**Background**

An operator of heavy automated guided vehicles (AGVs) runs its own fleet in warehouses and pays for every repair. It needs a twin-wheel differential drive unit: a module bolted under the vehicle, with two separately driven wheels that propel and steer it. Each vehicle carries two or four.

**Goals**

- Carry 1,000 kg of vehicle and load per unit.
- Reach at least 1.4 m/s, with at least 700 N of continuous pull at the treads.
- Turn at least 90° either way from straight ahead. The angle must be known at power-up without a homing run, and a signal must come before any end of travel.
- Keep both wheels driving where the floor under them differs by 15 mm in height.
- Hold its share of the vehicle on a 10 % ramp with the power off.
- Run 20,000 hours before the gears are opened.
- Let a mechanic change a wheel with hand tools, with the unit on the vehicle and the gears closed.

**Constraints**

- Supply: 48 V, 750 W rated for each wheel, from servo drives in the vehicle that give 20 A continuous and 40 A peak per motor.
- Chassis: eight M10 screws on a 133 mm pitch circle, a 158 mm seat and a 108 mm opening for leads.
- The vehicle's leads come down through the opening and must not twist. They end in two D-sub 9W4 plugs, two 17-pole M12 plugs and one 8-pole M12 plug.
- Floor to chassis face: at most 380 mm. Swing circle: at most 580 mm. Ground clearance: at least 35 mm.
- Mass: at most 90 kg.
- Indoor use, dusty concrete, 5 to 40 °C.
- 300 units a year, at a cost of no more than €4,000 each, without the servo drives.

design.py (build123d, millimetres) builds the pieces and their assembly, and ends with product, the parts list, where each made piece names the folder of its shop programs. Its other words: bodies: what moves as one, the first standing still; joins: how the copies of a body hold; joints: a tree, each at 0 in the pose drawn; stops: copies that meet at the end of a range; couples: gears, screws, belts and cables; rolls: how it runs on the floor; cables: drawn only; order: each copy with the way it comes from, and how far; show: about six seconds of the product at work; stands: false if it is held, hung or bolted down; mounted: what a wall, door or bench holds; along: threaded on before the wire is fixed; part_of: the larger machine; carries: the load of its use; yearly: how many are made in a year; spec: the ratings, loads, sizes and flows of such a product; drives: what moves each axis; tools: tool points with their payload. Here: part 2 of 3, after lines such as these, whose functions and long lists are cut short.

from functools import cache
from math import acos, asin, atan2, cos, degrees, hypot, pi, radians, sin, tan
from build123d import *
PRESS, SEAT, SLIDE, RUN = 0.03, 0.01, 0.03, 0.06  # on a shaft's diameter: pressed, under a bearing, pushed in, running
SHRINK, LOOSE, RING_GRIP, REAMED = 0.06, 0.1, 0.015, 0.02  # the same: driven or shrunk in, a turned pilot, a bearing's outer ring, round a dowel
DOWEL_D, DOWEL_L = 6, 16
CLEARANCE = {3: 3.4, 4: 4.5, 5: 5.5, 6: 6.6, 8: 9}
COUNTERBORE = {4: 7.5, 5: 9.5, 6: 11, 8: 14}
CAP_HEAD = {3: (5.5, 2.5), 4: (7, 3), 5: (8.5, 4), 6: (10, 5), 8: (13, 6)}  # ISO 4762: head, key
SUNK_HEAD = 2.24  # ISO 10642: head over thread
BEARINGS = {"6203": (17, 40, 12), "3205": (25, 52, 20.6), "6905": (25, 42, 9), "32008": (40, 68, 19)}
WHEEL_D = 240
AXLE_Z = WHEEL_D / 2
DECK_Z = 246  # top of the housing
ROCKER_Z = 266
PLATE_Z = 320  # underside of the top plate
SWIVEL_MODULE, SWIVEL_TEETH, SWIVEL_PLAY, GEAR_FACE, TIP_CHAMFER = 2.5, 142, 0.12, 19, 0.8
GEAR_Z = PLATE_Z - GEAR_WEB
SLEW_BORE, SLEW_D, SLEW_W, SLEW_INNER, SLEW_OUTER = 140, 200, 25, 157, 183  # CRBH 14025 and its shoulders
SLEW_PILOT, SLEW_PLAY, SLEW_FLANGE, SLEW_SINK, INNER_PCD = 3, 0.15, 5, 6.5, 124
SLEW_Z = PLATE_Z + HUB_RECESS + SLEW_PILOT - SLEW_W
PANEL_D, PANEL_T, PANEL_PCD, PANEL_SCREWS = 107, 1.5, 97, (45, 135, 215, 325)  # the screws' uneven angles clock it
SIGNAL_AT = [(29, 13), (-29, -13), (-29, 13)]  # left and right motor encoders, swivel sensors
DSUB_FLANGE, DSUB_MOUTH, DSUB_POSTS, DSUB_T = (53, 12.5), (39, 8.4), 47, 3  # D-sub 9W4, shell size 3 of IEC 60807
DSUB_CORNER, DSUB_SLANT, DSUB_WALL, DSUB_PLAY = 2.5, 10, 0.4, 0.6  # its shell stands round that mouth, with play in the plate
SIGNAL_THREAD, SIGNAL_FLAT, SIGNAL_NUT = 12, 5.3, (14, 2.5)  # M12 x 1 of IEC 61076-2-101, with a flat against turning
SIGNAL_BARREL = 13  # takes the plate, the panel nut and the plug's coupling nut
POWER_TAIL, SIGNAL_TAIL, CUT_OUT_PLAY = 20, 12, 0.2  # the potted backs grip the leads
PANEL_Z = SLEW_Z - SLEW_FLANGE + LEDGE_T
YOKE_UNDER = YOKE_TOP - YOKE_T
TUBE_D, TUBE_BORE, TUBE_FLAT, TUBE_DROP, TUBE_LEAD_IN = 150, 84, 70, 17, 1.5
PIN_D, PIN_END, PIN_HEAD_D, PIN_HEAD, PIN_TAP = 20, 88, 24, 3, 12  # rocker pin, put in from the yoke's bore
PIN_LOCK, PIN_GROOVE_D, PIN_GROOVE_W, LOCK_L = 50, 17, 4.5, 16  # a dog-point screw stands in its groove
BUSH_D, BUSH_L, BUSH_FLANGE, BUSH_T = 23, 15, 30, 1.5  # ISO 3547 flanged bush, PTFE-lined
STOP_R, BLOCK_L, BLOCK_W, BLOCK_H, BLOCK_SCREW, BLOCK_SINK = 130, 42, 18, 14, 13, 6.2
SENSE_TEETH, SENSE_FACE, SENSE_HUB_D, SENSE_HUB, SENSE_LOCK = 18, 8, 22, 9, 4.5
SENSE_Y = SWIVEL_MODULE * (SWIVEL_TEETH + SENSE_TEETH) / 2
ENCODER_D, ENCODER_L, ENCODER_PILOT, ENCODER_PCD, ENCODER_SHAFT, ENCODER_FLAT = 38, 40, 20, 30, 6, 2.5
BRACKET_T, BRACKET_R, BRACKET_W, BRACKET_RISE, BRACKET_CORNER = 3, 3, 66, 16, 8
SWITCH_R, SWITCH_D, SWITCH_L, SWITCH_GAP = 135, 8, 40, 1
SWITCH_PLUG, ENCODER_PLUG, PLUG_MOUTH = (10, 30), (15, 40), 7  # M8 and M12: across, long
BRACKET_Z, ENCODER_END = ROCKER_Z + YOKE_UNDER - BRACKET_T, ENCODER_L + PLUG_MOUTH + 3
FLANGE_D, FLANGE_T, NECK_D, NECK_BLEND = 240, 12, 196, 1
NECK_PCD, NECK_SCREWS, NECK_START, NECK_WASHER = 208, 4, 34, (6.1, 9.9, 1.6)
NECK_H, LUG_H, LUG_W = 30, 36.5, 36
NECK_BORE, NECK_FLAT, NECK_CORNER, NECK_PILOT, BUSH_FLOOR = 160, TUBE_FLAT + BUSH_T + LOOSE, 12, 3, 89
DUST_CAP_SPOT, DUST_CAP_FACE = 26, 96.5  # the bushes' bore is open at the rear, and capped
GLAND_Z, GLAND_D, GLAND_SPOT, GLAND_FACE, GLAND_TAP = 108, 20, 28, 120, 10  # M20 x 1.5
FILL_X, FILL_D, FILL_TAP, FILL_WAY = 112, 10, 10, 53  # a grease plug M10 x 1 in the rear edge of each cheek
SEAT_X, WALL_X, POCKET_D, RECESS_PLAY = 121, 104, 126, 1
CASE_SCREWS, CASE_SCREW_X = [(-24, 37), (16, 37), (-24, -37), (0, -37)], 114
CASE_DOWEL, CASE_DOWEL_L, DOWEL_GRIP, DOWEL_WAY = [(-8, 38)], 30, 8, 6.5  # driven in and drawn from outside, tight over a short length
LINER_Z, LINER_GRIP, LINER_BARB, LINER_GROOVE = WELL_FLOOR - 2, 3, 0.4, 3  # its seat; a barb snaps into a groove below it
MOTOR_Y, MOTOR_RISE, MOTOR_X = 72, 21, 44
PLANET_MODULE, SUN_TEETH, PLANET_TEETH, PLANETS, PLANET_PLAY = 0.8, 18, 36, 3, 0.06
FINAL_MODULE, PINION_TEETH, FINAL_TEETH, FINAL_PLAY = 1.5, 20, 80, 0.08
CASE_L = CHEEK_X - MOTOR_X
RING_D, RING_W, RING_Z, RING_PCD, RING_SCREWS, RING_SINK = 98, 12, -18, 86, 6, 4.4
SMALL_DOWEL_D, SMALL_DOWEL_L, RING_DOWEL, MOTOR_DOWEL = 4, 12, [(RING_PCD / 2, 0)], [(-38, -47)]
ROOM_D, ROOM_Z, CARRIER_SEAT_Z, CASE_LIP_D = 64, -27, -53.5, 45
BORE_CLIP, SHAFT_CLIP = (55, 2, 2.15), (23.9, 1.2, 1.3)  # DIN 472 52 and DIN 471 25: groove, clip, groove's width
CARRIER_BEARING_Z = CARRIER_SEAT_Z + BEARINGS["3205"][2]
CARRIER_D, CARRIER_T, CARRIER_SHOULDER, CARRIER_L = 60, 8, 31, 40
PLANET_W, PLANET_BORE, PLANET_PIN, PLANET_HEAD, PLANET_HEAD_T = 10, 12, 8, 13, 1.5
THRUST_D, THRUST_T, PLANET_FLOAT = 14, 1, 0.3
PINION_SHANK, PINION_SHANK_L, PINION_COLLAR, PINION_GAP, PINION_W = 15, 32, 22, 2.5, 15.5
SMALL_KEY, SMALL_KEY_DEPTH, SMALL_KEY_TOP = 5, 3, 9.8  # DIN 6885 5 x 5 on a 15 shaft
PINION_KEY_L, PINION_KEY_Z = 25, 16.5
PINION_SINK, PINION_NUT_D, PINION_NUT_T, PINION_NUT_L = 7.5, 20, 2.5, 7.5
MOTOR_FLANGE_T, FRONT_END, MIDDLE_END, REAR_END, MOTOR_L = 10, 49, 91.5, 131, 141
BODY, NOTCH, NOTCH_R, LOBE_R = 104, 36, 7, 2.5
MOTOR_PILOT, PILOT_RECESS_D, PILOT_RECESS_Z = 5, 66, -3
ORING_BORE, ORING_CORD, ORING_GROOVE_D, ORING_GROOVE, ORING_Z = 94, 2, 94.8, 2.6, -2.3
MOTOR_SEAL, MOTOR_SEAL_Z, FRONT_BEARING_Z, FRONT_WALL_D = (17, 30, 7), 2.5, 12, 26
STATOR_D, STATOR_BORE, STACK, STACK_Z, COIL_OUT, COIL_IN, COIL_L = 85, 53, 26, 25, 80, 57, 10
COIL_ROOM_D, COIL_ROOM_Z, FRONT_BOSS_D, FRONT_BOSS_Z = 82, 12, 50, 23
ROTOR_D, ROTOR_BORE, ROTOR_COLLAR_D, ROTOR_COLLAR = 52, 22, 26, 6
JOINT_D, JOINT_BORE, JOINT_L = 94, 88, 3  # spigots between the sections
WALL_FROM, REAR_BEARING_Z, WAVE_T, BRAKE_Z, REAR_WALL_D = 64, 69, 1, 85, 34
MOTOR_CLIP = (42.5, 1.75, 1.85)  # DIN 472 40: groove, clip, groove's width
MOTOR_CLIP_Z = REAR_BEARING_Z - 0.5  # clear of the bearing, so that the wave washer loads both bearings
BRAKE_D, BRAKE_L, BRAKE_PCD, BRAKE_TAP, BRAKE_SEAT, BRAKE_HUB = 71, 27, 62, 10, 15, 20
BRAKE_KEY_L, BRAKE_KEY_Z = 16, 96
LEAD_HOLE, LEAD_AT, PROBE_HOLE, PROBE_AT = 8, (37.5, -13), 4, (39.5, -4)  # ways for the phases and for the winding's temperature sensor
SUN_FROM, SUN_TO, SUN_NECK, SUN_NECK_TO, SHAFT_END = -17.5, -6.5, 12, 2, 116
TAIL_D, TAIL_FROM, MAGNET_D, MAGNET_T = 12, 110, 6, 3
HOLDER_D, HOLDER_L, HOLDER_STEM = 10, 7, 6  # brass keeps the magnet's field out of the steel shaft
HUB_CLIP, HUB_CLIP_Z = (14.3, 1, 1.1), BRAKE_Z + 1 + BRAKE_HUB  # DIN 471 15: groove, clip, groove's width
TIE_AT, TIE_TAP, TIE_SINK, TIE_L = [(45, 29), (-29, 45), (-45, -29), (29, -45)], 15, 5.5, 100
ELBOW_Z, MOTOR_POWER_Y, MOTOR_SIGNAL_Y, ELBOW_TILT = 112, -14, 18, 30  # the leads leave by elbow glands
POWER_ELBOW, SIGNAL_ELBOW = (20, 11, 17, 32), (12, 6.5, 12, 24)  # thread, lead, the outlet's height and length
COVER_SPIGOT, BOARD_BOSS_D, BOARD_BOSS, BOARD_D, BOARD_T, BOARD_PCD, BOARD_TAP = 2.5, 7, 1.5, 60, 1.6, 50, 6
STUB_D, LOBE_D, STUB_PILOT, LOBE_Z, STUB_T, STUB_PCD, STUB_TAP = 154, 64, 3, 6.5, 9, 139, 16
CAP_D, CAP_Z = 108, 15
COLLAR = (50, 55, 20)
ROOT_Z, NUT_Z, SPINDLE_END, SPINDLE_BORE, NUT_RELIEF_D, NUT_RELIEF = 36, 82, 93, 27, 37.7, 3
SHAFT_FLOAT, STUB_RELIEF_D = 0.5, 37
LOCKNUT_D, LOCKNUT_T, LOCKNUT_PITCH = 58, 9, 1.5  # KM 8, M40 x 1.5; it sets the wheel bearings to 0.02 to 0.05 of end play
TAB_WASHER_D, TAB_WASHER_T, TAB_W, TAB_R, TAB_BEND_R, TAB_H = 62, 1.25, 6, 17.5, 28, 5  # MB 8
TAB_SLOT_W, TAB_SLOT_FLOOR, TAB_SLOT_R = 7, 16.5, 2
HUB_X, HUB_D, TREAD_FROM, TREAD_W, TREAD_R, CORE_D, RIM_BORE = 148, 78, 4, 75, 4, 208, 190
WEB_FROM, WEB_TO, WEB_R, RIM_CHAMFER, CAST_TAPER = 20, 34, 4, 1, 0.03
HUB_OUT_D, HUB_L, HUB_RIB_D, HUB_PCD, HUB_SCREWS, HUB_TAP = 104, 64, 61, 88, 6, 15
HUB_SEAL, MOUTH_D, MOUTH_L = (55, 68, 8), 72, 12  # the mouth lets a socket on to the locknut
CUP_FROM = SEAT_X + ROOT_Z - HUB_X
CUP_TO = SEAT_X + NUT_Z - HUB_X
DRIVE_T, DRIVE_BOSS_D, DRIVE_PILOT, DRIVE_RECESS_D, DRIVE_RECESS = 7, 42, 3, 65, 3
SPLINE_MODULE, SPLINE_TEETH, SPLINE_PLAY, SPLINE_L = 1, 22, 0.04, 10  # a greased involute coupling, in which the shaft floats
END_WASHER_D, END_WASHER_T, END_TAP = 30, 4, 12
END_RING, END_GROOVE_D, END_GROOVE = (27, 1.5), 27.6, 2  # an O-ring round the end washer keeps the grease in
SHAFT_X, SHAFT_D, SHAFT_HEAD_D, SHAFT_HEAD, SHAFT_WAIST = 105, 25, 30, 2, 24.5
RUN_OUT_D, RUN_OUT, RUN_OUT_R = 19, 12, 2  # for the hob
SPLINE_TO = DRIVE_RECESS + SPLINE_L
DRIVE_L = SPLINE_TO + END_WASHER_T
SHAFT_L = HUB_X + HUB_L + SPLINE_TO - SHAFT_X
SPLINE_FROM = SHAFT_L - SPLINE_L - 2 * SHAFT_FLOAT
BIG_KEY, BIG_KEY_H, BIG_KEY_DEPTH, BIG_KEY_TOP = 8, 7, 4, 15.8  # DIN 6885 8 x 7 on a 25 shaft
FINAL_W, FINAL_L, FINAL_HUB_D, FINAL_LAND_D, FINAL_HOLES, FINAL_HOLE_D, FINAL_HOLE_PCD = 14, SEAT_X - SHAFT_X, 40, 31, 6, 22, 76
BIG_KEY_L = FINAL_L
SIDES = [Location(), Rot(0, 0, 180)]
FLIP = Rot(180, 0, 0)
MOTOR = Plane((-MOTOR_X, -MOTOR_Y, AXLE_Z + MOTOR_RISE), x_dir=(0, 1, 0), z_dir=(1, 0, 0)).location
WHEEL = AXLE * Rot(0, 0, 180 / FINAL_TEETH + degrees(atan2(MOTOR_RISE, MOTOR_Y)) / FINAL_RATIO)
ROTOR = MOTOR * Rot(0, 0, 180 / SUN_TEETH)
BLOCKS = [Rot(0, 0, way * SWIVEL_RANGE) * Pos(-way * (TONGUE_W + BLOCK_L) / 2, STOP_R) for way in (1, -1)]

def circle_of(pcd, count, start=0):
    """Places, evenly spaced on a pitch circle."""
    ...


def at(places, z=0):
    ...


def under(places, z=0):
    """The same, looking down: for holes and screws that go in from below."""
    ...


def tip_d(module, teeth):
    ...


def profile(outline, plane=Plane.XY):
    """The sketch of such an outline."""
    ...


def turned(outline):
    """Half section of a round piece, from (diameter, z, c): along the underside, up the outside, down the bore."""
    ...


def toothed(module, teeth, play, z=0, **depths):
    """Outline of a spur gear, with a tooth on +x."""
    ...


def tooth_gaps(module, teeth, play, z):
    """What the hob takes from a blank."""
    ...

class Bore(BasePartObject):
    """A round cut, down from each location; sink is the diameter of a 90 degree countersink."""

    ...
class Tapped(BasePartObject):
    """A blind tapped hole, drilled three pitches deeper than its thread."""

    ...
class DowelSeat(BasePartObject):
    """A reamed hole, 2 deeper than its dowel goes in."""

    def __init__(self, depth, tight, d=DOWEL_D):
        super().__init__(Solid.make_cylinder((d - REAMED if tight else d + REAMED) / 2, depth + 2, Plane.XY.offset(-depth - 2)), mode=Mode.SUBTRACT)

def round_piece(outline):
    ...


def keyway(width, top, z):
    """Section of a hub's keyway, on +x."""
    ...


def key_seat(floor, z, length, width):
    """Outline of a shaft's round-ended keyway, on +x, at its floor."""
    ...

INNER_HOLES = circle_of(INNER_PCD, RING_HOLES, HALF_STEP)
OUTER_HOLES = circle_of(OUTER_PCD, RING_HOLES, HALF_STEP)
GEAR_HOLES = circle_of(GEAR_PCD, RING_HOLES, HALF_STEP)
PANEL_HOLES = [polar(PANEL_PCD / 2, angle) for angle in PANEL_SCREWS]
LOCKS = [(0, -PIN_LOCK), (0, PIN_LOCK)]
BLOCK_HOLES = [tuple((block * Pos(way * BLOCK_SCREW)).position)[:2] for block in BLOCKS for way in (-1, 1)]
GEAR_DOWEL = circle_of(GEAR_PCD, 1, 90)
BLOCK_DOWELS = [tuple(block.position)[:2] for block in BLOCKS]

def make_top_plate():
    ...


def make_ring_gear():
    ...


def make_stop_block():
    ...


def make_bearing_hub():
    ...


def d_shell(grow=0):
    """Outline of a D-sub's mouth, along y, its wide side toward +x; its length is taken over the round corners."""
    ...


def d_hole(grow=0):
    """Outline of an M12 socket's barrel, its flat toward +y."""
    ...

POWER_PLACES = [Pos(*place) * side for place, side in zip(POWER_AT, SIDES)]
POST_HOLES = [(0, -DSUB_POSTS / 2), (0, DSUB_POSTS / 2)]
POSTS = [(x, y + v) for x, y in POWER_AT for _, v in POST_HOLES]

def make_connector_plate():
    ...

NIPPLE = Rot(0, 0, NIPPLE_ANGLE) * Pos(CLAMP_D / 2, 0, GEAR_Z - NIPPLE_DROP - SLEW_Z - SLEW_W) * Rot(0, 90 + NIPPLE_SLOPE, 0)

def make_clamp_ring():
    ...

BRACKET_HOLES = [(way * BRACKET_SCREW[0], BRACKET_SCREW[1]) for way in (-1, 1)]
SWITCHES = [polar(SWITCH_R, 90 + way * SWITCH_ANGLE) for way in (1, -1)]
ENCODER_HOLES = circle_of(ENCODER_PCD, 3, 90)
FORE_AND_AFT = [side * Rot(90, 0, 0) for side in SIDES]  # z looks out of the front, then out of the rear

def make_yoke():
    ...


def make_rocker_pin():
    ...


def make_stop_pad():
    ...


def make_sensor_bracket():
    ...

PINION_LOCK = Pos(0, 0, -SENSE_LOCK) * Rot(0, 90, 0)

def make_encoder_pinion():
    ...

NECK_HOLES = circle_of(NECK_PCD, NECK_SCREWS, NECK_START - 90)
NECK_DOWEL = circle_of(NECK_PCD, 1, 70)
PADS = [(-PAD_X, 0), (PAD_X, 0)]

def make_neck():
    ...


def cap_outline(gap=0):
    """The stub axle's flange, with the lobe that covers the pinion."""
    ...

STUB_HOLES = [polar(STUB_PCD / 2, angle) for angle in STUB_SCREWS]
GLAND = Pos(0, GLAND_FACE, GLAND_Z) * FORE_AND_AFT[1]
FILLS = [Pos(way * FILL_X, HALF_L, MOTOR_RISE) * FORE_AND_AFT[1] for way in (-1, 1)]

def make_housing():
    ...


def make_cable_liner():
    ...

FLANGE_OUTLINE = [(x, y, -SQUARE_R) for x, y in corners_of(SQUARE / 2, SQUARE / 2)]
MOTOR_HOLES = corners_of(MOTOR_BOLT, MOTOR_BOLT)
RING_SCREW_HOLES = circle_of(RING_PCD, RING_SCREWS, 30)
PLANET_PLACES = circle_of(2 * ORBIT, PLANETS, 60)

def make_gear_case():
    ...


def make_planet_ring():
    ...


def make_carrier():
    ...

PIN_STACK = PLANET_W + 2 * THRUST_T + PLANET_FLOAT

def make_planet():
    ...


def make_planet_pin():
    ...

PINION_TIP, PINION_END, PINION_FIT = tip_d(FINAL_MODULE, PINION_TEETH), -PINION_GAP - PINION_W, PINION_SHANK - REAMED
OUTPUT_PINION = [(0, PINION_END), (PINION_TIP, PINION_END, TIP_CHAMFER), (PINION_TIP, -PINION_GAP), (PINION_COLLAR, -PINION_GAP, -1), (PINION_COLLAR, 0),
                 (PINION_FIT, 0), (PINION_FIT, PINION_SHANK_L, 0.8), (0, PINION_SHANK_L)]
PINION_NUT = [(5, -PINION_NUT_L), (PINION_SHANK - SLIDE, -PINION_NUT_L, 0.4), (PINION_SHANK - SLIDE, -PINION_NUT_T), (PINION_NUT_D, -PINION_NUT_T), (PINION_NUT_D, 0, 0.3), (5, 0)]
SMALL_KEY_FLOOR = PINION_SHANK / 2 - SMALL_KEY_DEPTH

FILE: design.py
def make_output_pinion():
    with BuildPart() as pinion:
        revolve(turned(OUTPUT_PINION), Axis.Z)
        extrude(tooth_gaps(FINAL_MODULE, PINION_TEETH, FINAL_PLAY, -PINION_GAP), PINION_W, dir=(0, 0, -1), mode=Mode.SUBTRACT)
        extrude(key_seat(SMALL_KEY_FLOOR, PINION_KEY_Z, PINION_KEY_L, SMALL_KEY), SMALL_KEY, mode=Mode.SUBTRACT)
        with Locations(under([(0, 0)], PINION_END)):
            Bore(CLEARANCE[5], PINION_SHANK_L - PINION_END)
            Bore(COUNTERBORE[5], PINION_SINK)
    return pinion.part


def make_pinion_nut():
    return round_piece(PINION_NUT)


# ======== Motor ========
CORNER = [(BODY / 2, NOTCH, -LOBE_R), (NOTCH, NOTCH, -NOTCH_R), (NOTCH, BODY / 2, -LOBE_R)]
MOTOR_OUTLINE = [(x * c - y * s, x * s + y * c, r) for c, s in ((1, 0), (0, 1), (-1, 0), (0, -1)) for x, y, r in CORNER]
MOTOR_BORE = BEARINGS["6203"][1]
PILOT_D, SPIGOT_D = RING_D - SLIDE, JOINT_D - SLIDE
BRAKE_HOLES = circle_of(BRAKE_PCD, 3, 60)
BOARD_HOLES = circle_of(BOARD_PCD, 3, 60)
ELBOW_SEATS = [Plane((BODY / 2, y, ELBOW_Z), x_dir=(0, 0, -1), z_dir=(1, 0, 0)).location for y in (MOTOR_POWER_Y, MOTOR_SIGNAL_Y)]
FRONT_PILOT = [(0, -MOTOR_PILOT), (PILOT_D, -MOTOR_PILOT, 0.5), (PILOT_D, ORING_Z - ORING_GROOVE / 2), (ORING_GROOVE_D, ORING_Z - ORING_GROOVE / 2),
               (ORING_GROOVE_D, ORING_Z + ORING_GROOVE / 2), (PILOT_D, ORING_Z + ORING_GROOVE / 2), (PILOT_D, 0), (0, 0)]
SEAL_FLOOR, FRONT_SEAT, STATOR_SEAT = MOTOR_SEAL_Z + MOTOR_SEAL[2], MOTOR_BORE - RING_GRIP, STATOR_D + RUN  # the stator is bonded: a shrink fit in aluminium lets go when hot
FRONT_ROOM = [(0, -MOTOR_PILOT), (PILOT_RECESS_D, -MOTOR_PILOT), (PILOT_RECESS_D, PILOT_RECESS_Z), (MOTOR_SEAL[1], PILOT_RECESS_Z, 0.8), (MOTOR_SEAL[1], SEAL_FLOOR), (FRONT_WALL_D, SEAL_FLOOR),
              (FRONT_WALL_D, FRONT_BEARING_Z - 1), (REAR_WALL_D, FRONT_BEARING_Z - 1), (REAR_WALL_D, FRONT_BEARING_Z), (FRONT_SEAT, FRONT_BEARING_Z), (FRONT_SEAT, FRONT_BOSS_Z, 0.5),
              (FRONT_BOSS_D, FRONT_BOSS_Z), (FRONT_BOSS_D, COIL_ROOM_Z), (COIL_ROOM_D, COIL_ROOM_Z), (COIL_ROOM_D, STACK_Z), (STATOR_SEAT, STACK_Z),
              (STATOR_SEAT, FRONT_END + JOINT_L - 0.5), (STATOR_SEAT + 1, FRONT_END + JOINT_L), (0, FRONT_END + JOINT_L)]


def spigot(z0, z1):
    """Outline of a spigot from a section's face at z0 to its chamfered end at z1."""
    return [(0, z0), (SPIGOT_D, z0), (SPIGOT_D, z1, 0.5), (0, z1)]


def make_motor_front():
    with BuildPart() as front:
        extrude(profile(FLANGE_OUTLINE), MOTOR_FLANGE_T, dir=(0, 0, 1))
        extrude(profile(MOTOR_OUTLINE), FRONT_END, dir=(0, 0, 1))
        revolve(turned(FRONT_PILOT), Axis.Z)
        revolve(turned(spigot(FRONT_END, FRONT_END + JOINT_L)), Axis.Z)
        revolve(turned(FRONT_ROOM), Axis.Z, mode=Mode.SUBTRACT)
        with Locations(at(MOTOR_HOLES, MOTOR_FLANGE_T)):
            Bore(CLEARANCE[6], MOTOR_FLANGE_T)
        with Locations(at(TIE_AT, FRONT_END)):
            Tapped(5, TIE_TAP)
        with Locations(under(MOTOR_DOWEL)):
            DowelSeat(SMALL_DOWEL_L / 2 - 1, tight=False, d=SMALL_DOWEL_D)
    return front.part


MIDDLE_L, REAR_L, COVER_L = MIDDLE_END - FRONT_END, REAR_END - MIDDLE_END, MOTOR_L - REAR_END
WAVE_Z, BOARD_SEAT = REAR_BEARING_Z + BEARINGS["6203"][2], COVER_SPIGOT + BOARD_BOSS


def make_motor_middle():
    with BuildPart() as middle:
        extrude(profile(MOTOR_OUTLINE), MIDDLE_L, dir=(0, 0, 1))
        revolve(turned(spigot(MIDDLE_L, MIDDLE_L + JOINT_L)), Axis.Z)
        with Locations(FLIP):
            Bore(JOINT_D, WALL_FROM - FRONT_END, sink=JOINT_D + 1)
            Bore(MOTOR_BORE, WAVE_Z + WAVE_T - FRONT_END)
            Bore(REAR_WALL_D, MIDDLE_L)
        with Locations((0, 0, MOTOR_CLIP_Z - FRONT_END)):
            Bore(MOTOR_CLIP[0], MOTOR_CLIP[2])
        with Locations((0, 0, MIDDLE_L + JOINT_L)):
            Bore(JOINT_BORE, MIDDLE_END + JOINT_L - BRAKE_Z)
        with Locations(at(BRAKE_HOLES, BRAKE_Z - FRONT_END)):
            Tapped(4, BRAKE_TAP)
        for place, d in ((LEAD_AT, LEAD_HOLE), (PROBE_AT, PROBE_HOLE)):
            with Locations(at([place], BRAKE_Z - FRONT_END)):
                Bore(d, BRAKE_Z - WALL_FROM)
        with Locations(at(TIE_AT, MIDDLE_L)):
            Bore(CLEARANCE[5], MIDDLE_L)
    return middle.part


def make_motor_rear():
    with BuildPart() as rear:
        extrude(profile(MOTOR_OUTLINE), REAR_L, dir=(0, 0, 1))
        with Locations(Pos(0, 0, REAR_L), FLIP):
            Bore(JOINT_D, REAR_L, sink=JOINT_D + 1)
        with Locations(at(TIE_AT, REAR_L)):
            Bore(CLEARANCE[5], REAR_L)
        for seat, (d, *_) in zip(ELBOW_SEATS, (POWER_ELBOW, SIGNAL_ELBOW)):
            with Locations(Pos(0, 0, -MIDDLE_END) * seat):
                Bore(d, BODY / 2)
    return rear.part


def make_motor_cover():
    with BuildPart() as cover:
        extrude(profile(MOTOR_OUTLINE), COVER_L, dir=(0, 0, 1))
        chamfer(cover.faces().sort_by(Axis.Z)[-1].edges(), 1)
        revolve(turned(spigot(0, -COVER_SPIGOT)), Axis.Z)
        with Locations(under(BOARD_HOLES, -BOARD_SEAT)):
            Cylinder(BOARD_BOSS_D / 2, BOARD_BOSS, align=(Align.CENTER, Align.CENTER, Align.MAX))  # the board's copper stands clear of the cover
            Tapped(3, BOARD_TAP)
        with Locations(at(TIE_AT, COVER_L)):
            Bore(CLEARANCE[5], COVER_L)
            Bore(COUNTERBORE[5], TIE_SINK)
    return cover.part


SUN_TIP, ROTOR_JOURNAL = tip_d(PLANET_MODULE, SUN_TEETH), BEARINGS["6203"][0] + SEAT
FRONT_SHOULDER, COLLAR_Z = FRONT_BEARING_Z + BEARINGS["6203"][2], STACK_Z + STACK
ROTOR_SHAFT = [(0, SUN_FROM), (SUN_TIP, SUN_FROM), (SUN_TIP, SUN_TO), (SUN_NECK, SUN_TO), (SUN_NECK, SUN_NECK_TO), (ROTOR_JOURNAL, SUN_NECK_TO, (ROTOR_JOURNAL - SUN_TIP) / 2), (ROTOR_JOURNAL, FRONT_SHOULDER),
               (ROTOR_BORE + PRESS, FRONT_SHOULDER, 0.5), (ROTOR_BORE + PRESS, COLLAR_Z), (ROTOR_COLLAR_D, COLLAR_Z), (ROTOR_COLLAR_D, COLLAR_Z + ROTOR_COLLAR, 0.5), (ROTOR_BORE, COLLAR_Z + ROTOR_COLLAR, -1),
               (ROTOR_BORE, REAR_BEARING_Z), (ROTOR_JOURNAL, REAR_BEARING_Z), (ROTOR_JOURNAL, BRAKE_Z + 1, 0.5), (BRAKE_SEAT - REAMED, BRAKE_Z + 1), (BRAKE_SEAT - REAMED, HUB_CLIP_Z),
               (HUB_CLIP[0], HUB_CLIP_Z), (HUB_CLIP[0], HUB_CLIP_Z + HUB_CLIP[2]), (BRAKE_SEAT - REAMED, HUB_CLIP_Z + HUB_CLIP[2]), (BRAKE_SEAT - REAMED, TAIL_FROM, 0.5),
               (TAIL_D, TAIL_FROM, -0.8), (TAIL_D, SHAFT_END, 0.5), (0, SHAFT_END)]
MAGNET_SEAT = MAGNET_D + 0.1
MAGNET_HOLDER = [(0, -HOLDER_STEM), (MAGNET_SEAT - RUN, -HOLDER_STEM, 0.4), (MAGNET_SEAT - RUN, 0), (HOLDER_D, 0), (HOLDER_D, HOLDER_L, 0.4), (0, HOLDER_L)]


def make_rotor_shaft():
    with BuildPart() as shaft:
        revolve(turned(ROTOR_SHAFT), Axis.Z)
        extrude(tooth_gaps(PLANET_MODULE, SUN_TEETH, PLANET_PLAY, SUN_FROM), SUN_TO - SUN_FROM, dir=(0, 0, 1), mode=Mode.SUBTRACT)
        extrude(key_seat(SMALL_KEY_FLOOR, BRAKE_KEY_Z, BRAKE_KEY_L, SMALL_KEY), SMALL_KEY, mode=Mode.SUBTRACT)
        with Locations((0, 0, SHAFT_END)):
            Bore(MAGNET_SEAT, HOLDER_STEM + 0.5)
    return shaft.part


def make_magnet_holder():
    with BuildPart() as holder:
        revolve(turned(MAGNET_HOLDER), Axis.Z)
        with Locations((0, 0, HOLDER_L)):
            Bore(MAGNET_SEAT, MAGNET_T)
    return holder.part


def make_encoder_board():
    with BuildPart() as board:
        with BuildSketch():
            Circle(BOARD_D / 2)
            with Locations(BOARD_HOLES):
                Circle(3.2 / 2, mode=Mode.SUBTRACT)
        extrude(amount=BOARD_T)
    return board.part


# ======== Axle and wheel ========
# The drive shaft floats: the end washer stops it inward, the bearing at the gear outward.
SPINDLE_D, STUB_SEAT, STUB_SEAT_L = BEARINGS["32008"][0] - 0.02, BEARINGS["6905"][1] + SEAT, BEARINGS["6905"][2] + SHAFT_FLOAT
STUB_PILOT_D, COLLAR_SEAT = POCKET_D - SLIDE, COLLAR[0] + SHRINK
STUB_AXLE = [(STUB_SEAT, 0, 0.5), (STUB_PILOT_D, 0, 0.5), (STUB_PILOT_D, STUB_PILOT), (STUB_D, STUB_PILOT), (STUB_D, STUB_T, 0.5), (CAP_D, STUB_T, -1), (CAP_D, CAP_Z, 1), (COLLAR_SEAT, CAP_Z),
             (COLLAR_SEAT, ROOT_Z, 0.8), (SPINDLE_D, ROOT_Z, -1), (SPINDLE_D, NUT_Z - NUT_RELIEF), (NUT_RELIEF_D, NUT_Z - NUT_RELIEF), (NUT_RELIEF_D, NUT_Z), (SPINDLE_D, NUT_Z),
             (SPINDLE_D, SPINDLE_END, 1.2), (SPINDLE_BORE, SPINDLE_END, 0.5), (SPINDLE_BORE, STUB_SEAT_L + 1), (STUB_RELIEF_D, STUB_SEAT_L + 1), (STUB_RELIEF_D, STUB_SEAT_L), (STUB_SEAT, STUB_SEAT_L)]
TAB_SLOT_FROM = NUT_Z - NUT_RELIEF


def make_stub_axle():
    with BuildPart() as stub:
        revolve(turned(STUB_AXLE), Axis.Z)
        with BuildSketch(Plane.XY.offset(STUB_PILOT)):
            add(cap_outline())
            Circle(CAP_D / 2, mode=Mode.SUBTRACT)
        extrude(amount=LOBE_Z - STUB_PILOT)
        with Locations(at(STUB_HOLES, STUB_T)):
            Bore(CLEARANCE[6], STUB_T - STUB_PILOT, sink=6 * SUNK_HEAD)
        with BuildSketch(Plane.YZ.offset(TAB_SLOT_FLOOR)):
            with Locations((0, TAB_SLOT_FROM)):
                RectangleRounded(TAB_SLOT_W, SPINDLE_END, TAB_SLOT_R, align=(Align.CENTER, Align.MIN))
        extrude(amount=TAB_SLOT_W, mode=Mode.SUBTRACT)
    return stub.part


FINAL_TIP, FINAL_BORE = tip_d(FINAL_MODULE, FINAL_TEETH), SHAFT_D + SEAT - PRESS
FINAL_GEAR = [(SHAFT_HEAD_D + 3, 0), (FINAL_TIP, 0, TIP_CHAMFER), (FINAL_TIP, FINAL_W), (FINAL_HUB_D, FINAL_W, -1), (FINAL_HUB_D, FINAL_L - 0.5), (FINAL_LAND_D, FINAL_L - 0.5), (FINAL_LAND_D, FINAL_L),
              (FINAL_BORE, FINAL_L), (FINAL_BORE, SHAFT_HEAD, 0.5), (SHAFT_HEAD_D + 3, SHAFT_HEAD)]
FINAL_HOLE_PLACES = circle_of(FINAL_HOLE_PCD, FINAL_HOLES, 30)


def make_final_gear():
    with BuildPart() as gear:
        revolve(turned(FINAL_GEAR), Axis.Z)
        extrude(tooth_gaps(FINAL_MODULE, FINAL_TEETH, FINAL_PLAY, 0), FINAL_W, dir=(0, 0, 1), mode=Mode.SUBTRACT)
        extrude(keyway(BIG_KEY, BIG_KEY_TOP, 0), FINAL_L, dir=(0, 0, 1), mode=Mode.SUBTRACT)
        with Locations(at(FINAL_HOLE_PLACES, FINAL_W)):
            Bore(FINAL_HOLE_D, FINAL_W)
    return gear.part


GEAR_SEAT_END, SPLINE_TIP, RUN_OUT_FROM = FINAL_L + BEARINGS["6905"][2] + 1, tip_d(SPLINE_MODULE, SPLINE_TEETH), SPLINE_FROM - RUN_OUT
DRIVE_SHAFT = [(0, 0), (SHAFT_HEAD_D, 0, 0.5), (SHAFT_HEAD_D, SHAFT_HEAD), (SHAFT_D + SEAT, SHAFT_HEAD), (SHAFT_D + SEAT, GEAR_SEAT_END), (SHAFT_WAIST, GEAR_SEAT_END + 1),
               (SHAFT_WAIST, RUN_OUT_FROM), (RUN_OUT_D, RUN_OUT_FROM, -RUN_OUT_R), (RUN_OUT_D, SPLINE_FROM, -RUN_OUT_R), (SPLINE_TIP, SPLINE_FROM), (SPLINE_TIP, SHAFT_L, TIP_CHAMFER), (0, SHAFT_L)]
BIG_KEY_FLOOR = SHAFT_D / 2 - BIG_KEY_DEPTH


def make_drive_shaft():
    with BuildPart() as shaft:
        revolve(turned(DRIVE_SHAFT), Axis.Z)
        extrude(key_seat(BIG_KEY_FLOOR, BIG_KEY_L / 2, BIG_KEY_L + BIG_KEY, BIG_KEY - PRESS), BIG_KEY, mode=Mode.SUBTRACT)  # P9
        extrude(tooth_gaps(SPLINE_MODULE, SPLINE_TEETH, SPLINE_PLAY, SHAFT_L), SHAFT_L - SPLINE_FROM + RUN_OUT_R, dir=(0, 0, -1), mode=Mode.SUBTRACT)
        with Locations((0, 0, SHAFT_L)):
            Tapped(6, END_TAP)
    return shaft.part


CUP_BORE, CUP_D, CUP_W = BEARINGS["32008"]
TREAD_TO = TREAD_FROM + TREAD_W
HUB_HOLES, HUB_DOWEL, CUP_SEAT = circle_of(HUB_PCD, HUB_SCREWS, 30), circle_of(HUB_PCD, 1, 180), CUP_D - SHRINK
WHEEL_CORE = [(CUP_SEAT, 0, 0.8), (HUB_D, 0, 1), (HUB_D + 2 * CAST_TAPER * WEB_FROM, WEB_FROM, -WEB_R), (RIM_BORE - 2 * CAST_TAPER * (WEB_FROM - TREAD_FROM), WEB_FROM, -WEB_R),
              (RIM_BORE, TREAD_FROM, RIM_CHAMFER), (CORE_D, TREAD_FROM), (CORE_D, TREAD_TO), (RIM_BORE, TREAD_TO, RIM_CHAMFER), (RIM_BORE - 2 * CAST_TAPER * (TREAD_TO - WEB_TO), WEB_TO, -WEB_R),
              (HUB_OUT_D + 2 * CAST_TAPER * (HUB_L - WEB_TO), WEB_TO, -WEB_R), (HUB_OUT_D, HUB_L), (MOUTH_D, HUB_L, 0.5), (MOUTH_D, HUB_L - MOUTH_L), (CUP_SEAT, HUB_L - MOUTH_L, 0.8),
              (CUP_SEAT, CUP_TO - CUP_W), (HUB_RIB_D, CUP_TO - CUP_W), (HUB_RIB_D, CUP_FROM + CUP_W), (CUP_SEAT, CUP_FROM + CUP_W)]


def make_wheel_core():
    with BuildPart() as core:
        revolve(turned(WHEEL_CORE), Axis.Z)
        with Locations(at(HUB_HOLES, HUB_L)):
            Tapped(8, HUB_TAP)
        with Locations(at(HUB_DOWEL, HUB_L)):
            DowelSeat(DOWEL_L - DRIVE_T + 0.5, tight=True)
    return core.part


TREAD = [(CORE_D, 0), (WHEEL_D, 0.8, -TREAD_R), (WHEEL_D, TREAD_W - 0.8, -TREAD_R), (CORE_D, TREAD_W)]


def make_tread():
    return round_piece(TREAD)


SPLINE_BORE = SPLINE_MODULE * (SPLINE_TEETH - 2)
SPLINE_GAPS = dict(module=SPLINE_MODULE, teeth=SPLINE_TEETH, play=-SPLINE_PLAY, addendum=1.25, dedendum=1)
DRIVE_FLANGE = [(DRIVE_RECESS_D, -DRIVE_PILOT), (MOUTH_D - RUN, -DRIVE_PILOT, 0.5), (MOUTH_D - RUN, 0), (HUB_OUT_D, 0, 0.5), (HUB_OUT_D, DRIVE_T, 1), (DRIVE_BOSS_D, DRIVE_T, -1.5),
                (DRIVE_BOSS_D, DRIVE_L, 0.5), (END_WASHER_D, DRIVE_L, 0.5), (END_WASHER_D, SPLINE_TO), (SPLINE_BORE, SPLINE_TO), (SPLINE_BORE, DRIVE_RECESS, TIP_CHAMFER), (DRIVE_RECESS_D, DRIVE_RECESS)]


def make_drive_flange():
    with BuildPart() as flange:
        revolve(turned(DRIVE_FLANGE), Axis.Z)
        extrude(toothed(**SPLINE_GAPS), DRIVE_L, dir=(0, 0, 1), mode=Mode.SUBTRACT)
        with Locations(at(HUB_HOLES, DRIVE_T)):
            Bore(CLEARANCE[8], DRIVE_T)
        with Locations(at(HUB_DOWEL, DRIVE_T)):
            DowelSeat(DRIVE_T, tight=False)
    return flange.part

END_FIT, END_GROOVE_FROM, END_GROOVE_TO = END_WASHER_D - 2 * LOOSE, (END_WASHER_T - END_GROOVE) / 2, (END_WASHER_T + END_GROOVE) / 2
END_WASHER = [(CLEARANCE[6], 0), (END_FIT, 0), (END_FIT, END_GROOVE_FROM), (END_GROOVE_D, END_GROOVE_FROM), (END_GROOVE_D, END_GROOVE_TO), (END_FIT, END_GROOVE_TO), (END_FIT, END_WASHER_T, 0.3),
              (6 * SUNK_HEAD, END_WASHER_T), (CLEARANCE[6], END_WASHER_T - (6 * SUNK_HEAD - CLEARANCE[6]) / 2)]


def make_end_washer():
    return round_piece(END_WASHER)


# ======== Bought parts ========
def socketed(outline, key, top, depth):
    with BuildPart() as screw:
        revolve(turned(outline), Axis.Z)
        with BuildSketch(Plane.XY.offset(top)):
            RegularPolygon(key / 2, 6, major_radius=False)
        extrude(amount=-depth, mode=Mode.SUBTRACT)
    return screw.part


def shank(d, length):
    return [(0, -length), (d, -length, min(0.12 * d, 0.6))]


@cache
def cap_screw(d, length):
    head, key = CAP_HEAD[d]
    return socketed(shank(d, length) + [(d, 0), (head, 0), (head, d, 0.1 * d), (0, d)], key, d, 0.55 * d)


@cache
def sunk_screw(d, length):
    return socketed(shank(d, length) + [(d, (1 - SUNK_HEAD) * d / 2), (SUNK_HEAD * d, 0), (0, 0)], CAP_HEAD[d][1] - 1, 0, 0.44 * d)


def button_screw(d, length):
    return socketed(shank(d, length) + [(d, 0), (1.9 * d, 0), (1.9 * d, 0.1 * d), (1.5 * d, 0.35 * d), (0.8 * d, 0.55 * d), (0, 0.55 * d)], 2.5, 0.55 * d, 0.35 * d)


def set_screw(d, length):
    return socketed(shank(d, length) + [(d, 0), (0, 0)], d / 2, 0, 0.39 * length)


def dog_point_screw(d, length):
    return socketed([(0, -length), (2 * d / 3, -length, 0.2), (2 * d / 3, d / 2 - length), (d, d / 2 - length, 0.5), (d, 0), (0, 0)], d / 2, 0, 0.6 * d)


def plain_ring(bore, d, width):
    return round_piece([(bore, 0), (d, 0), (d, width), (bore, width)])


def dowel(d, length):
    return round_piece([(0, 0), (d, 0, 0.1 * d), (d, length, 0.1 * d), (0, length)])


def pull_dowel(d, length):
    with BuildPart() as pin:
        add(dowel(d, length))
        with Locations((0, 0, length)):
            Tapped(4, 6)
    return pin.part


def ball_bearing(name):
    """Inner ring, and outer ring with the balls and seals."""
    bore, d, width = BEARINGS[name]
    race = bore + 0.32 * (d - bore)
    return round_piece([(bore, 0, 0.3), (race, 0), (race, width), (bore, width, 0.3)]), round_piece([(race + 0.5, 0), (d, 0, 0.3), (d, width, 0.3), (race + 0.5, width)])


def taper_bearing(name):
    """Cone, large end down, with its rollers and the cage that overhangs its small end; and cup."""
    bore, d, width = BEARINGS[name]
    cup_from, wide, narrow = 4.5, d - 5, d - 12
    return (round_piece([(bore, 0, -1.2), (bore + 15, 0), (bore + 15, 2), (wide, 2), (wide, cup_from), (narrow, width), (narrow - 1, width + 2), (bore + 10, width + 2), (bore + 10, width), (bore, width)]),
            round_piece([(wide + SLIDE, cup_from), (d, cup_from, 0.3), (d, width, 0.3), (narrow + SLIDE, width)]))


def rocker_bush():
    """Its flange lies above z = 0; the bore closes to the pin's size as it is pressed in."""
    return round_piece([(PIN_D, -BUSH_L, 0.3), (BUSH_D + SHRINK, -BUSH_L, 0.6), (BUSH_D + SHRINK, 0), (BUSH_FLANGE, 0), (BUSH_FLANGE, BUSH_T), (PIN_D, BUSH_T, -1.2)])


def dust_cap():
    return round_piece([(BUSH_D - 2.5, -6), (BUSH_D + SHRINK, -6, 0.6), (BUSH_D + SHRINK, 0), (DUST_CAP_SPOT - 0.5, 0), (DUST_CAP_SPOT - 0.5, 1, 0.3), (0, 1), (0, 0), (BUSH_D - 2.5, 0)])


def grease_nipple():
    with BuildPart() as nipple:
        add(hex_nut(2, 7, 3))
        revolve(turned([(2, -6), (6, -6, 0.6), (6, 0), (2, 0)]), Axis.Z)
        with Locations((0, 0, 3)):
            Bore(2, 3, sink=5)
    return nipple.part


def slewing_bearing():
    """Inner ring with its row of crossed rollers, and outer ring."""
    race, middle, roller = (SLEW_BORE + SLEW_D) / 2 - 5, SLEW_W / 2, 6
    row = [(race, middle - roller), (race + 2 * roller, middle), (race, middle + roller)]
    return (round_piece([(SLEW_BORE, 0, 1), (race, 0), *row, (race, SLEW_W), (SLEW_BORE, SLEW_W, 1)]),
            round_piece([(race + 0.2, 0), (SLEW_D, 0, 1), (SLEW_D, SLEW_W, 1), (race + 0.2, SLEW_W), *((d + 0.2, z) for d, z in row[::-1])]))


def lip_seal(bore, d, width):
    """DIN 3760, its open side down; the rubber coat is 0.2 over its seat."""
    return round_piece([(d - 3, 0), (d + 0.2, 0), (d + 0.2, width, 0.5), (bore + 1, width), (bore + 1, 3), (bore, 2), (bore + 1, 1), (bore + 4, 1), (bore + 4, width - 1.5), (d - 3, width - 1.5)])


def circlip(bore, d, thickness, gap):
    with BuildPart() as clip:
        with BuildSketch():
            Circle(d / 2)
            Circle(bore / 2, mode=Mode.SUBTRACT)
            Rectangle(d, gap, align=(Align.MIN, Align.CENTER), mode=Mode.SUBTRACT)
        extrude(amount=thickness)
    return clip.part


def o_ring(bore, cord):
    with BuildPart() as ring:
        Torus((bore + cord) / 2, cord / 2)
    return ring.part


def parallel_key(width, height, length, round_ends):
    """DIN 6885 A or B, along z, standing on x = 0."""
    with BuildPart() as key:
        with BuildSketch(Plane.YZ):
            SlotOverall(length, width, rotation=90) if round_ends else Rectangle(width, length)
        extrude(amount=height)
    return key.part


def hex_nut(d, flats, height):
    with BuildPart() as nut:
        with BuildSketch():
            RegularPolygon(flats / 2, 6, major_radius=False, rotation=30)
            Circle(d / 2, mode=Mode.SUBTRACT)
        extrude(amount=height)
    return nut.part


def locknut():
    bore = BEARINGS["32008"][0]
    with BuildPart() as nut:
        revolve(turned([(bore, 0), (LOCKNUT_D, 0, 3), (LOCKNUT_D, LOCKNUT_T, 0.5), (bore, LOCKNUT_T)]), Axis.Z)
        with PolarLocations(LOCKNUT_D / 2, 4):
            Box(5, 6, 3 * LOCKNUT_T, mode=Mode.SUBTRACT)
    return nut.part


def tab_washer():
    """Its tongue is on +x; the tab on -x is bent up into a slot of the nut once that is set."""
    with BuildPart() as washer:
        with BuildSketch():
            Circle(TAB_WASHER_D / 2)
            Circle((CUP_BORE + LOOSE) / 2, mode=Mode.SUBTRACT)
            with PolarLocations(TAB_WASHER_D / 2, 13):
                Rectangle(12, TAB_W, mode=Mode.SUBTRACT)
            with Locations((TAB_R, 0)):
                Rectangle(TAB_W, TAB_W, align=(Align.MIN, Align.CENTER))
            with Locations((-TAB_BEND_R, 0)):
                Rectangle(TAB_W, 2 * TAB_W, align=(Align.MAX, Align.CENTER), mode=Mode.SUBTRACT)
        extrude(amount=TAB_WASHER_T)
        with Locations((-TAB_BEND_R, 0)):
            Box(TAB_WASHER_T, TAB_W - LOOSE, TAB_H, align=(Align.MIN, Align.CENTER, Align.MIN))
    return washer.part


def stator():
    return round_piece([(COIL_IN, -COIL_L, -4), (COIL_OUT, -COIL_L, -4), (COIL_OUT, 0), (STATOR_D, 0), (STATOR_D, STACK), (COIL_OUT, STACK), (COIL_OUT, STACK + COIL_L, -4),
                        (COIL_IN, STACK + COIL_L, -4), (COIL_IN, STACK), (STATOR_BORE, STACK), (STATOR_BORE, 0), (COIL_IN, 0)])


def brake():
    """Coil body with its plates, and the hub with the friction disc between them."""
    with BuildPart() as body:
        revolve(turned([(30, 0), (BRAKE_D, 0), (BRAKE_D, BRAKE_L, 1), (26, BRAKE_L), (26, 9), (54, 9), (54, 3), (30, 3)]), Axis.Z)
        with Locations(at(BRAKE_HOLES, BRAKE_L)):
            Bore(CLEARANCE[4], BRAKE_L)
    with BuildPart() as disc:
        revolve(turned([(BRAKE_SEAT, 1), (24, 1), (24, 3.2), (52, 3.2), (52, 8.8), (24, 8.8), (24, 1 + BRAKE_HUB), (BRAKE_SEAT, 1 + BRAKE_HUB)]), Axis.Z)
        extrude(keyway(SMALL_KEY, SMALL_KEY_TOP, 0), BRAKE_L, dir=(0, 0, 1), mode=Mode.SUBTRACT)
    return body.part, disc.part


def swivel_encoder():
    """Case, below its flange at z = 0 and with an M12 socket under it, and shaft with a flat on +x."""
    with BuildPart() as case:
        revolve(turned([(0, -ENCODER_END), (SIGNAL_THREAD, -ENCODER_END, 0.5), (SIGNAL_THREAD, -ENCODER_L), (ENCODER_D, -ENCODER_L, 1.5), (ENCODER_D, 0), (ENCODER_PILOT, 0),
                        (ENCODER_PILOT, BRACKET_T, 0.3), (ENCODER_SHAFT + RUN, BRACKET_T), (ENCODER_SHAFT + RUN, -12), (0, -12)]), Axis.Z)
        with Locations(ENCODER_HOLES):
            Tapped(3, 6)
    with BuildPart() as shaft:
        revolve(turned([(0, -12), (ENCODER_SHAFT, -12), (ENCODER_SHAFT, 20, 0.3), (0, 20)]), Axis.Z)
        with Locations((ENCODER_FLAT, 0, 5)):
            Box(ENCODER_SHAFT, ENCODER_SHAFT, 20, align=(Align.MIN, Align.CENTER, Align.MIN), mode=Mode.SUBTRACT)
    return case.part, shaft.part


def power_socket():
    """Its flange lies under z = 0, with a threaded hole at each end."""
    shell, mouth = d_shell(DSUB_WALL), d_shell()
    with BuildPart() as socket:
        with BuildSketch():
            RectangleRounded(*DSUB_FLANGE[::-1], 1)
            with Locations(POST_HOLES):
                Circle(3 / 2, mode=Mode.SUBTRACT)
        extrude(amount=-DSUB_T)
        with BuildSketch():
            RectangleRounded(DSUB_FLANGE[1], DSUB_MOUTH[0] + 1, 2)
        extrude(amount=-POWER_TAIL)
        extrude(shell, 6, dir=(0, 0, 1))
        extrude(mouth, 6, dir=(0, 0, 1), mode=Mode.SUBTRACT)
        with Locations([(0, y) for y in (-13.7, -6.9, 6.9, 13.7)]):
            Cylinder(1.8, 5.5, align=(Align.CENTER, Align.CENTER, Align.MIN))
    return socket.part


def jack_post():
    with BuildPart() as post:
        add(hex_nut(3, 5, 5))
        revolve(turned(shank(3, 5) + [(3, 0), (4, 0), (4, 1), (0, 1)]), Axis.Z)
    return post.part


def signal_socket():
    """Its collar lies under z = 0; the key in its mouth clocks the plug."""
    barrel = d_hole()
    with BuildPart() as socket:
        extrude(barrel, SIGNAL_BARREL, dir=(0, 0, 1))
        with Locations((0, 0, SIGNAL_BARREL)):
            Bore(8.3, PLUG_MOUTH)
        with Locations((3.8, 0, SIGNAL_BARREL - PLUG_MOUTH)):
            Box(1.5, 1.5, 6, align=(Align.CENTER, Align.CENTER, Align.MIN))
        revolve(turned([(0, -SIGNAL_TAIL), (SIGNAL_THREAD, -SIGNAL_TAIL, 1), (SIGNAL_THREAD, -3), (SIGNAL_NUT[0] + 2, -3), (SIGNAL_NUT[0] + 2, 0), (0, 0)]), Axis.Z)
    return socket.part


def elbow_gland(thread, lead, height, length):
    """On the motor's wall, its outlet toward +x."""
    size = thread + 4
    with BuildPart() as gland:
        revolve(turned([(0, -6), (thread, -6, 0.5), (thread, 0), (size, 0), (size, height + size / 2, -3), (0, height + size / 2)]), Axis.Z)
        add(hex_nut(thread, size + 1, 4))
        with BuildSketch(Plane.YZ):
            with Locations((0, height)):
                Circle(size / 2 - 1)
        extrude(amount=length)
        fillet(gland.faces().sort_by(Axis.X)[-1].edges(), 2)
        with Locations(under([(0, 0)], -6)):
            Bore(thread - 4.5, height + 6 + lead / 2 + 1)
        with Locations(Pos(length, 0, height) * Rot(0, 90, 0)):
            Bore(lead, length)
    return gland.part


def cable_plug(thread, size, length):
    """Its coupling nut, at z = 0, goes over the socket's mouth."""
    return round_piece([(thread, 0), (size, 0, 0.5), (size, 11, 0.5), (size - 2, 11), (size - 2, length - 8), (size - 5, length), (0, length), (0, PLUG_MOUTH), (thread, PLUG_MOUTH)])


def cable_gland():
    with BuildPart() as gland:
        revolve(turned([(14, -8), (GLAND_D, -8, 0.6), (GLAND_D, 0), (GLAND_D + 3, 0), (GLAND_D + 3, 20, -4), (14, 20)]), Axis.Z)
        add(hex_nut(GLAND_D, 24, 4))
    return gland.part


def proximity_switch():
    return round_piece([(0, -SWITCH_L), (SWITCH_D, -SWITCH_L, 0.6), (SWITCH_D, 0, 0.4), (0, 0)])


def left_and_right(frame, piece, places=(Location(),)):
    """Copies of a piece for the left drive, then for the right."""
    return [side * frame * place * piece for side in SIDES for place in places]


def along(*stations):
    return [Pos(0, 0, z) for z in stations]


HUB = WHEEL * Pos(0, 0, HUB_X - SEAT_X)
SHAFT = WHEEL * Pos(0, 0, SHAFT_X - SEAT_X)
CARRIER_AT = MOTOR * Pos(0, 0, RING_Z)
PINION_AT = CARRIER_AT * Pos(0, 0, -CARRIER_L)
BOARD_AT = MOTOR * Pos(0, 0, REAR_END - BOARD_SEAT) * Rot(180, 0, 0)
YOKE_AT = Pos(0, 0, ROCKER_Z)
SWITCH_Z = GEAR_Z - BLOCK_H - SWITCH_GAP
SENSE_AT = Pos(0, SENSE_Y, BRACKET_Z + BRACKET_RISE)
SENSE_PINION_AT = Pos(0, SENSE_Y, GEAR_Z - 1) * Rot(0, 0, 180 / SENSE_TEETH)
ELBOWS = [seat * Rot(0, 0, ELBOW_TILT) for seat in ELBOW_SEATS]
WHEEL_BEARINGS = [Pos(0, 0, CUP_FROM), Pos(0, 0, CUP_TO) * FLIP]

if __name__ == "__main__":
    slew, motor_bearing, carrier_bearing, gear_bearing = slewing_bearing(), ball_bearing("6203"), ball_bearing("3205"), ball_bearing("6905")
    wheel_bearing, motor_brake, encoder = taper_bearing("32008"), brake(), swivel_encoder()
    block, bush, rocker_pin, pad, switch, switch_nut = make_stop_block(), rocker_bush(), make_rocker_pin(), make_stop_pad(), proximity_switch(), hex_nut(SWITCH_D, 13, 4)
    d_sub, post, m12_socket, socket_nut, switch_plug = power_socket(), jack_post(), signal_socket(), hex_nut(SIGNAL_THREAD, *SIGNAL_NUT), cable_plug(SWITCH_D, *SWITCH_PLUG)
    pin, small_pin, lock_screw, panel_screw, washer = dowel(DOWEL_D, DOWEL_L), dowel(SMALL_DOWEL_D, SMALL_DOWEL_L), dog_point_screw(6, LOCK_L), button_screw(4, 6), plain_ring(5.3, 10, 1)
    fill_plug = set_screw(FILL_D, 8)
    assembly = Compound(children=[
        Pos(0, 0, PLATE_Z) * make_top_plate(),  # Top plate-1
        Pos(0, 0, GEAR_Z) * make_ring_gear(),  # Ring gear-1
        *[place * sunk_screw(6, 16) for place in under(GEAR_HOLES, GEAR_Z)],  # Ring gear screw
        Pos(*GEAR_DOWEL[0], GEAR_Z + 0.5) * pin,  # Ring gear dowel-1
        *[Pos(0, 0, GEAR_Z - BLOCK_H) * place * block for place in BLOCKS],  # Stop block
        *[place * cap_screw(6, 16) for place in under(BLOCK_HOLES, GEAR_Z - BLOCK_H + BLOCK_SINK)],  # Block screw
        *[place * pin for place in at(BLOCK_DOWELS, GEAR_Z - DOWEL_L / 2)],  # Block dowel
        Pos(0, 0, SLEW_Z) * slew[0],  # Slewing bearing inner-1
        Pos(0, 0, SLEW_Z) * slew[1],  # Slewing bearing outer-1
        Pos(0, 0, SLEW_Z) * make_bearing_hub(),  # Bearing hub-1
        *[place * cap_screw(6, 30) for place in under(INNER_HOLES, SLEW_Z - SLEW_FLANGE + SLEW_SINK)],  # Bearing hub screw
        Pos(0, 0, SLEW_Z + SLEW_W) * make_clamp_ring(),  # Clamp ring-1
        Pos(0, 0, SLEW_Z + SLEW_W) * NIPPLE * Pos(0, 0, 0.7) * grease_nipple(),  # Grease nipple-1
        Pos(0, 0, PANEL_Z) * make_connector_plate(),  # Connector plate-1
        *[place * panel_screw for place in at(PANEL_HOLES, PANEL_Z + PANEL_T)],  # Connector plate screw
        *[Pos(0, 0, PANEL_Z) * place * d_sub for place in POWER_PLACES],  # Power socket
        *[place * post for place in at(POSTS, PANEL_Z + PANEL_T)],  # Jack post
        *[place * m12_socket for place in at(SIGNAL_AT[:2], PANEL_Z)],  # Signal socket
        Pos(*SIGNAL_AT[2], PANEL_Z) * signal_socket(),  # Sensor socket-1
        *[place * socket_nut for place in at(SIGNAL_AT, PANEL_Z + PANEL_T)],  # Socket nut
        YOKE_AT * make_yoke(),  # Yoke-1
        *[YOKE_AT * place * sunk_screw(6, 30) for place in under(OUTER_HOLES, YOKE_UNDER)],  # Yoke screw
        *[YOKE_AT * way * Pos(0, 0, TUBE_BORE / 2) * rocker_pin for way in FORE_AND_AFT],  # Rocker pin
        *[YOKE_AT * place * lock_screw for place in at(LOCKS, PIN_GROOVE_D / 2 + LOCK_L)],  # Rocker set screw
        Pos(0, SENSE_Y, BRACKET_Z) * make_sensor_bracket(),  # Sensor bracket-1
        *[place * washer for place in under(BRACKET_HOLES, BRACKET_Z)],  # Bracket washer
        *[place * cap_screw(5, 12) for place in under(BRACKET_HOLES, BRACKET_Z - 1)],  # Bracket screw
        SENSE_AT * encoder[0],  # Swivel encoder-1
        SENSE_AT * Rot(0, 0, 180 / SENSE_TEETH) * encoder[1],  # Swivel encoder shaft-1
        *[SENSE_AT * place * cap_screw(3, 8) for place in at(ENCODER_HOLES, BRACKET_T)],  # Encoder screw
        SENSE_PINION_AT * make_encoder_pinion(),  # Encoder pinion-1
        SENSE_PINION_AT * PINION_LOCK * Pos(0, 0, ENCODER_FLAT + 8) * set_screw(4, 8),  # Pinion set screw-1
        *[place * switch for place in at(SWITCHES, SWITCH_Z)],  # Limit switch
        *[place * switch_plug for place in under(SWITCHES, SWITCH_Z - SWITCH_L + PLUG_MOUTH)],  # Switch plug
        SENSE_AT * Pos(0, 0, PLUG_MOUTH - ENCODER_END) * FLIP * cable_plug(SIGNAL_THREAD, *ENCODER_PLUG),  # Encoder plug-1
        *[place * switch_nut for place in at(SWITCHES, BRACKET_Z + BRACKET_T) + under(SWITCHES, BRACKET_Z)],  # Switch nut
        Pos(0, 0, DECK_Z) * make_neck(),  # Neck-1
        *[place * plain_ring(*NECK_WASHER) for place in at(NECK_HOLES, DECK_Z + FLANGE_T)],  # Neck washer
        *[place * cap_screw(6, 25) for place in at(NECK_HOLES, DECK_Z + FLANGE_T + NECK_WASHER[2])],  # Neck screw
        Pos(*NECK_DOWEL[0], DECK_Z - DOWEL_L / 2) * pin,  # Neck dowel-1
        *[place * pad for place in at(PADS, DECK_Z + NECK_H)],  # Stop pad
        *[YOKE_AT * way * Pos(0, 0, NECK_FLAT) * FLIP * bush for way in FORE_AND_AFT],  # Rocker bush
        YOKE_AT * FORE_AND_AFT[1] * Pos(0, 0, DUST_CAP_FACE) * dust_cap(),  # Dust cap-1
        Pos(0, 0, AXLE_Z) * make_housing(),  # Housing-1
        Pos(0, 0, AXLE_Z + LINER_Z) * make_cable_liner(),  # Cable liner-1
        Pos(0, 0, AXLE_Z) * GLAND * cable_gland(),  # Cable gland-1
        *[Pos(0, 0, AXLE_Z) * place * fill_plug for place in FILLS],  # Grease plug
        *left_and_right(MOTOR, make_gear_case()),  # Gear case
        *left_and_right(MOTOR, cap_screw(6, 25), under(CASE_SCREWS, MOTOR_X - CASE_SCREW_X)),  # Gear case screw
        *left_and_right(MOTOR, pull_dowel(DOWEL_D, CASE_DOWEL_L), under(CASE_DOWEL, DOWEL_L / 2 - CASE_L)),  # Case dowel
        *left_and_right(MOTOR, small_pin, at(RING_DOWEL, RING_Z - SMALL_DOWEL_L / 2)),  # Ring dowel
        *left_and_right(MOTOR, small_pin, at(MOTOR_DOWEL, -SMALL_DOWEL_L / 2 - 1)),  # Motor dowel
        *left_and_right(MOTOR, carrier_bearing[0], along(CARRIER_SEAT_Z)),  # Carrier bearing inner
        *left_and_right(MOTOR, carrier_bearing[1], along(CARRIER_SEAT_Z)),  # Carrier bearing outer
        *left_and_right(MOTOR, circlip(46, BORE_CLIP[0], BORE_CLIP[1], 12), along(CARRIER_BEARING_Z)),  # Bore circlip
        *left_and_right(MOTOR, circlip(SHAFT_CLIP[0], 30, SHAFT_CLIP[1], 3), along(CARRIER_SEAT_Z - SHAFT_CLIP[1])),  # Shaft circlip
        *left_and_right(CARRIER_AT, make_carrier()),  # Carrier
        *left_and_right(CARRIER_AT, make_planet_pin(), at(PLANET_PLACES)),  # Planet pin
        *left_and_right(CARRIER_AT, plain_ring(PLANET_PIN + 0.1, THRUST_D, THRUST_T), at(PLANET_PLACES) + at(PLANET_PLACES, PIN_STACK - THRUST_T)),  # Thrust washer
        *left_and_right(CARRIER_AT, make_planet(), at(PLANET_PLACES, (PIN_STACK - PLANET_W) / 2)),  # Planet
        *left_and_right(CARRIER_AT, plain_ring(PLANET_PIN + SLIDE, PLANET_BORE, PLANET_W), at(PLANET_PLACES, (PIN_STACK - PLANET_W) / 2)),  # Needle bearing
        *left_and_right(CARRIER_AT, make_planet_ring()),  # Planet ring
        *left_and_right(CARRIER_AT, cap_screw(4, 16), at(RING_SCREW_HOLES, RING_W - RING_SINK)),  # Planet ring screw
        *left_and_right(PINION_AT, make_output_pinion()),  # Output pinion
        *left_and_right(PINION_AT, parallel_key(SMALL_KEY, SMALL_KEY, PINION_KEY_L, True), [Pos(SMALL_KEY_FLOOR, 0, PINION_KEY_Z)]),  # Pinion key
        *left_and_right(CARRIER_AT, make_pinion_nut()),  # Pinion nut
        *left_and_right(PINION_AT, cap_screw(5, 50), under([(0, 0)], PINION_END + PINION_SINK)),  # Pinion screw
        *left_and_right(MOTOR, make_motor_front()),  # Motor front
        *left_and_right(MOTOR, cap_screw(6, 20), at(MOTOR_HOLES, MOTOR_FLANGE_T)),  # Motor screw
        *left_and_right(MOTOR, o_ring(ORING_GROOVE_D, ORING_CORD), along(ORING_Z)),  # Pilot O ring
        *left_and_right(MOTOR, lip_seal(*MOTOR_SEAL), along(MOTOR_SEAL_Z)),  # Motor seal
        *left_and_right(MOTOR, stator(), along(STACK_Z)),  # Stator
        *left_and_right(ROTOR, plain_ring(ROTOR_BORE, ROTOR_D, STACK), along(STACK_Z)),  # Rotor
        *left_and_right(ROTOR, make_rotor_shaft()),  # Rotor shaft
        *left_and_right(MOTOR, motor_bearing[0], along(FRONT_BEARING_Z, REAR_BEARING_Z)),  # Motor bearing inner
        *left_and_right(MOTOR, motor_bearing[1], along(FRONT_BEARING_Z, REAR_BEARING_Z)),  # Motor bearing outer
        *left_and_right(MOTOR, plain_ring(33, MOTOR_BORE - 0.5, WAVE_T), along(WAVE_Z)),  # Wave washer
        *left_and_right(MOTOR, circlip(35, MOTOR_CLIP[0], MOTOR_CLIP[1], 10), along(MOTOR_CLIP_Z - MOTOR_CLIP[1])),  # Motor circlip
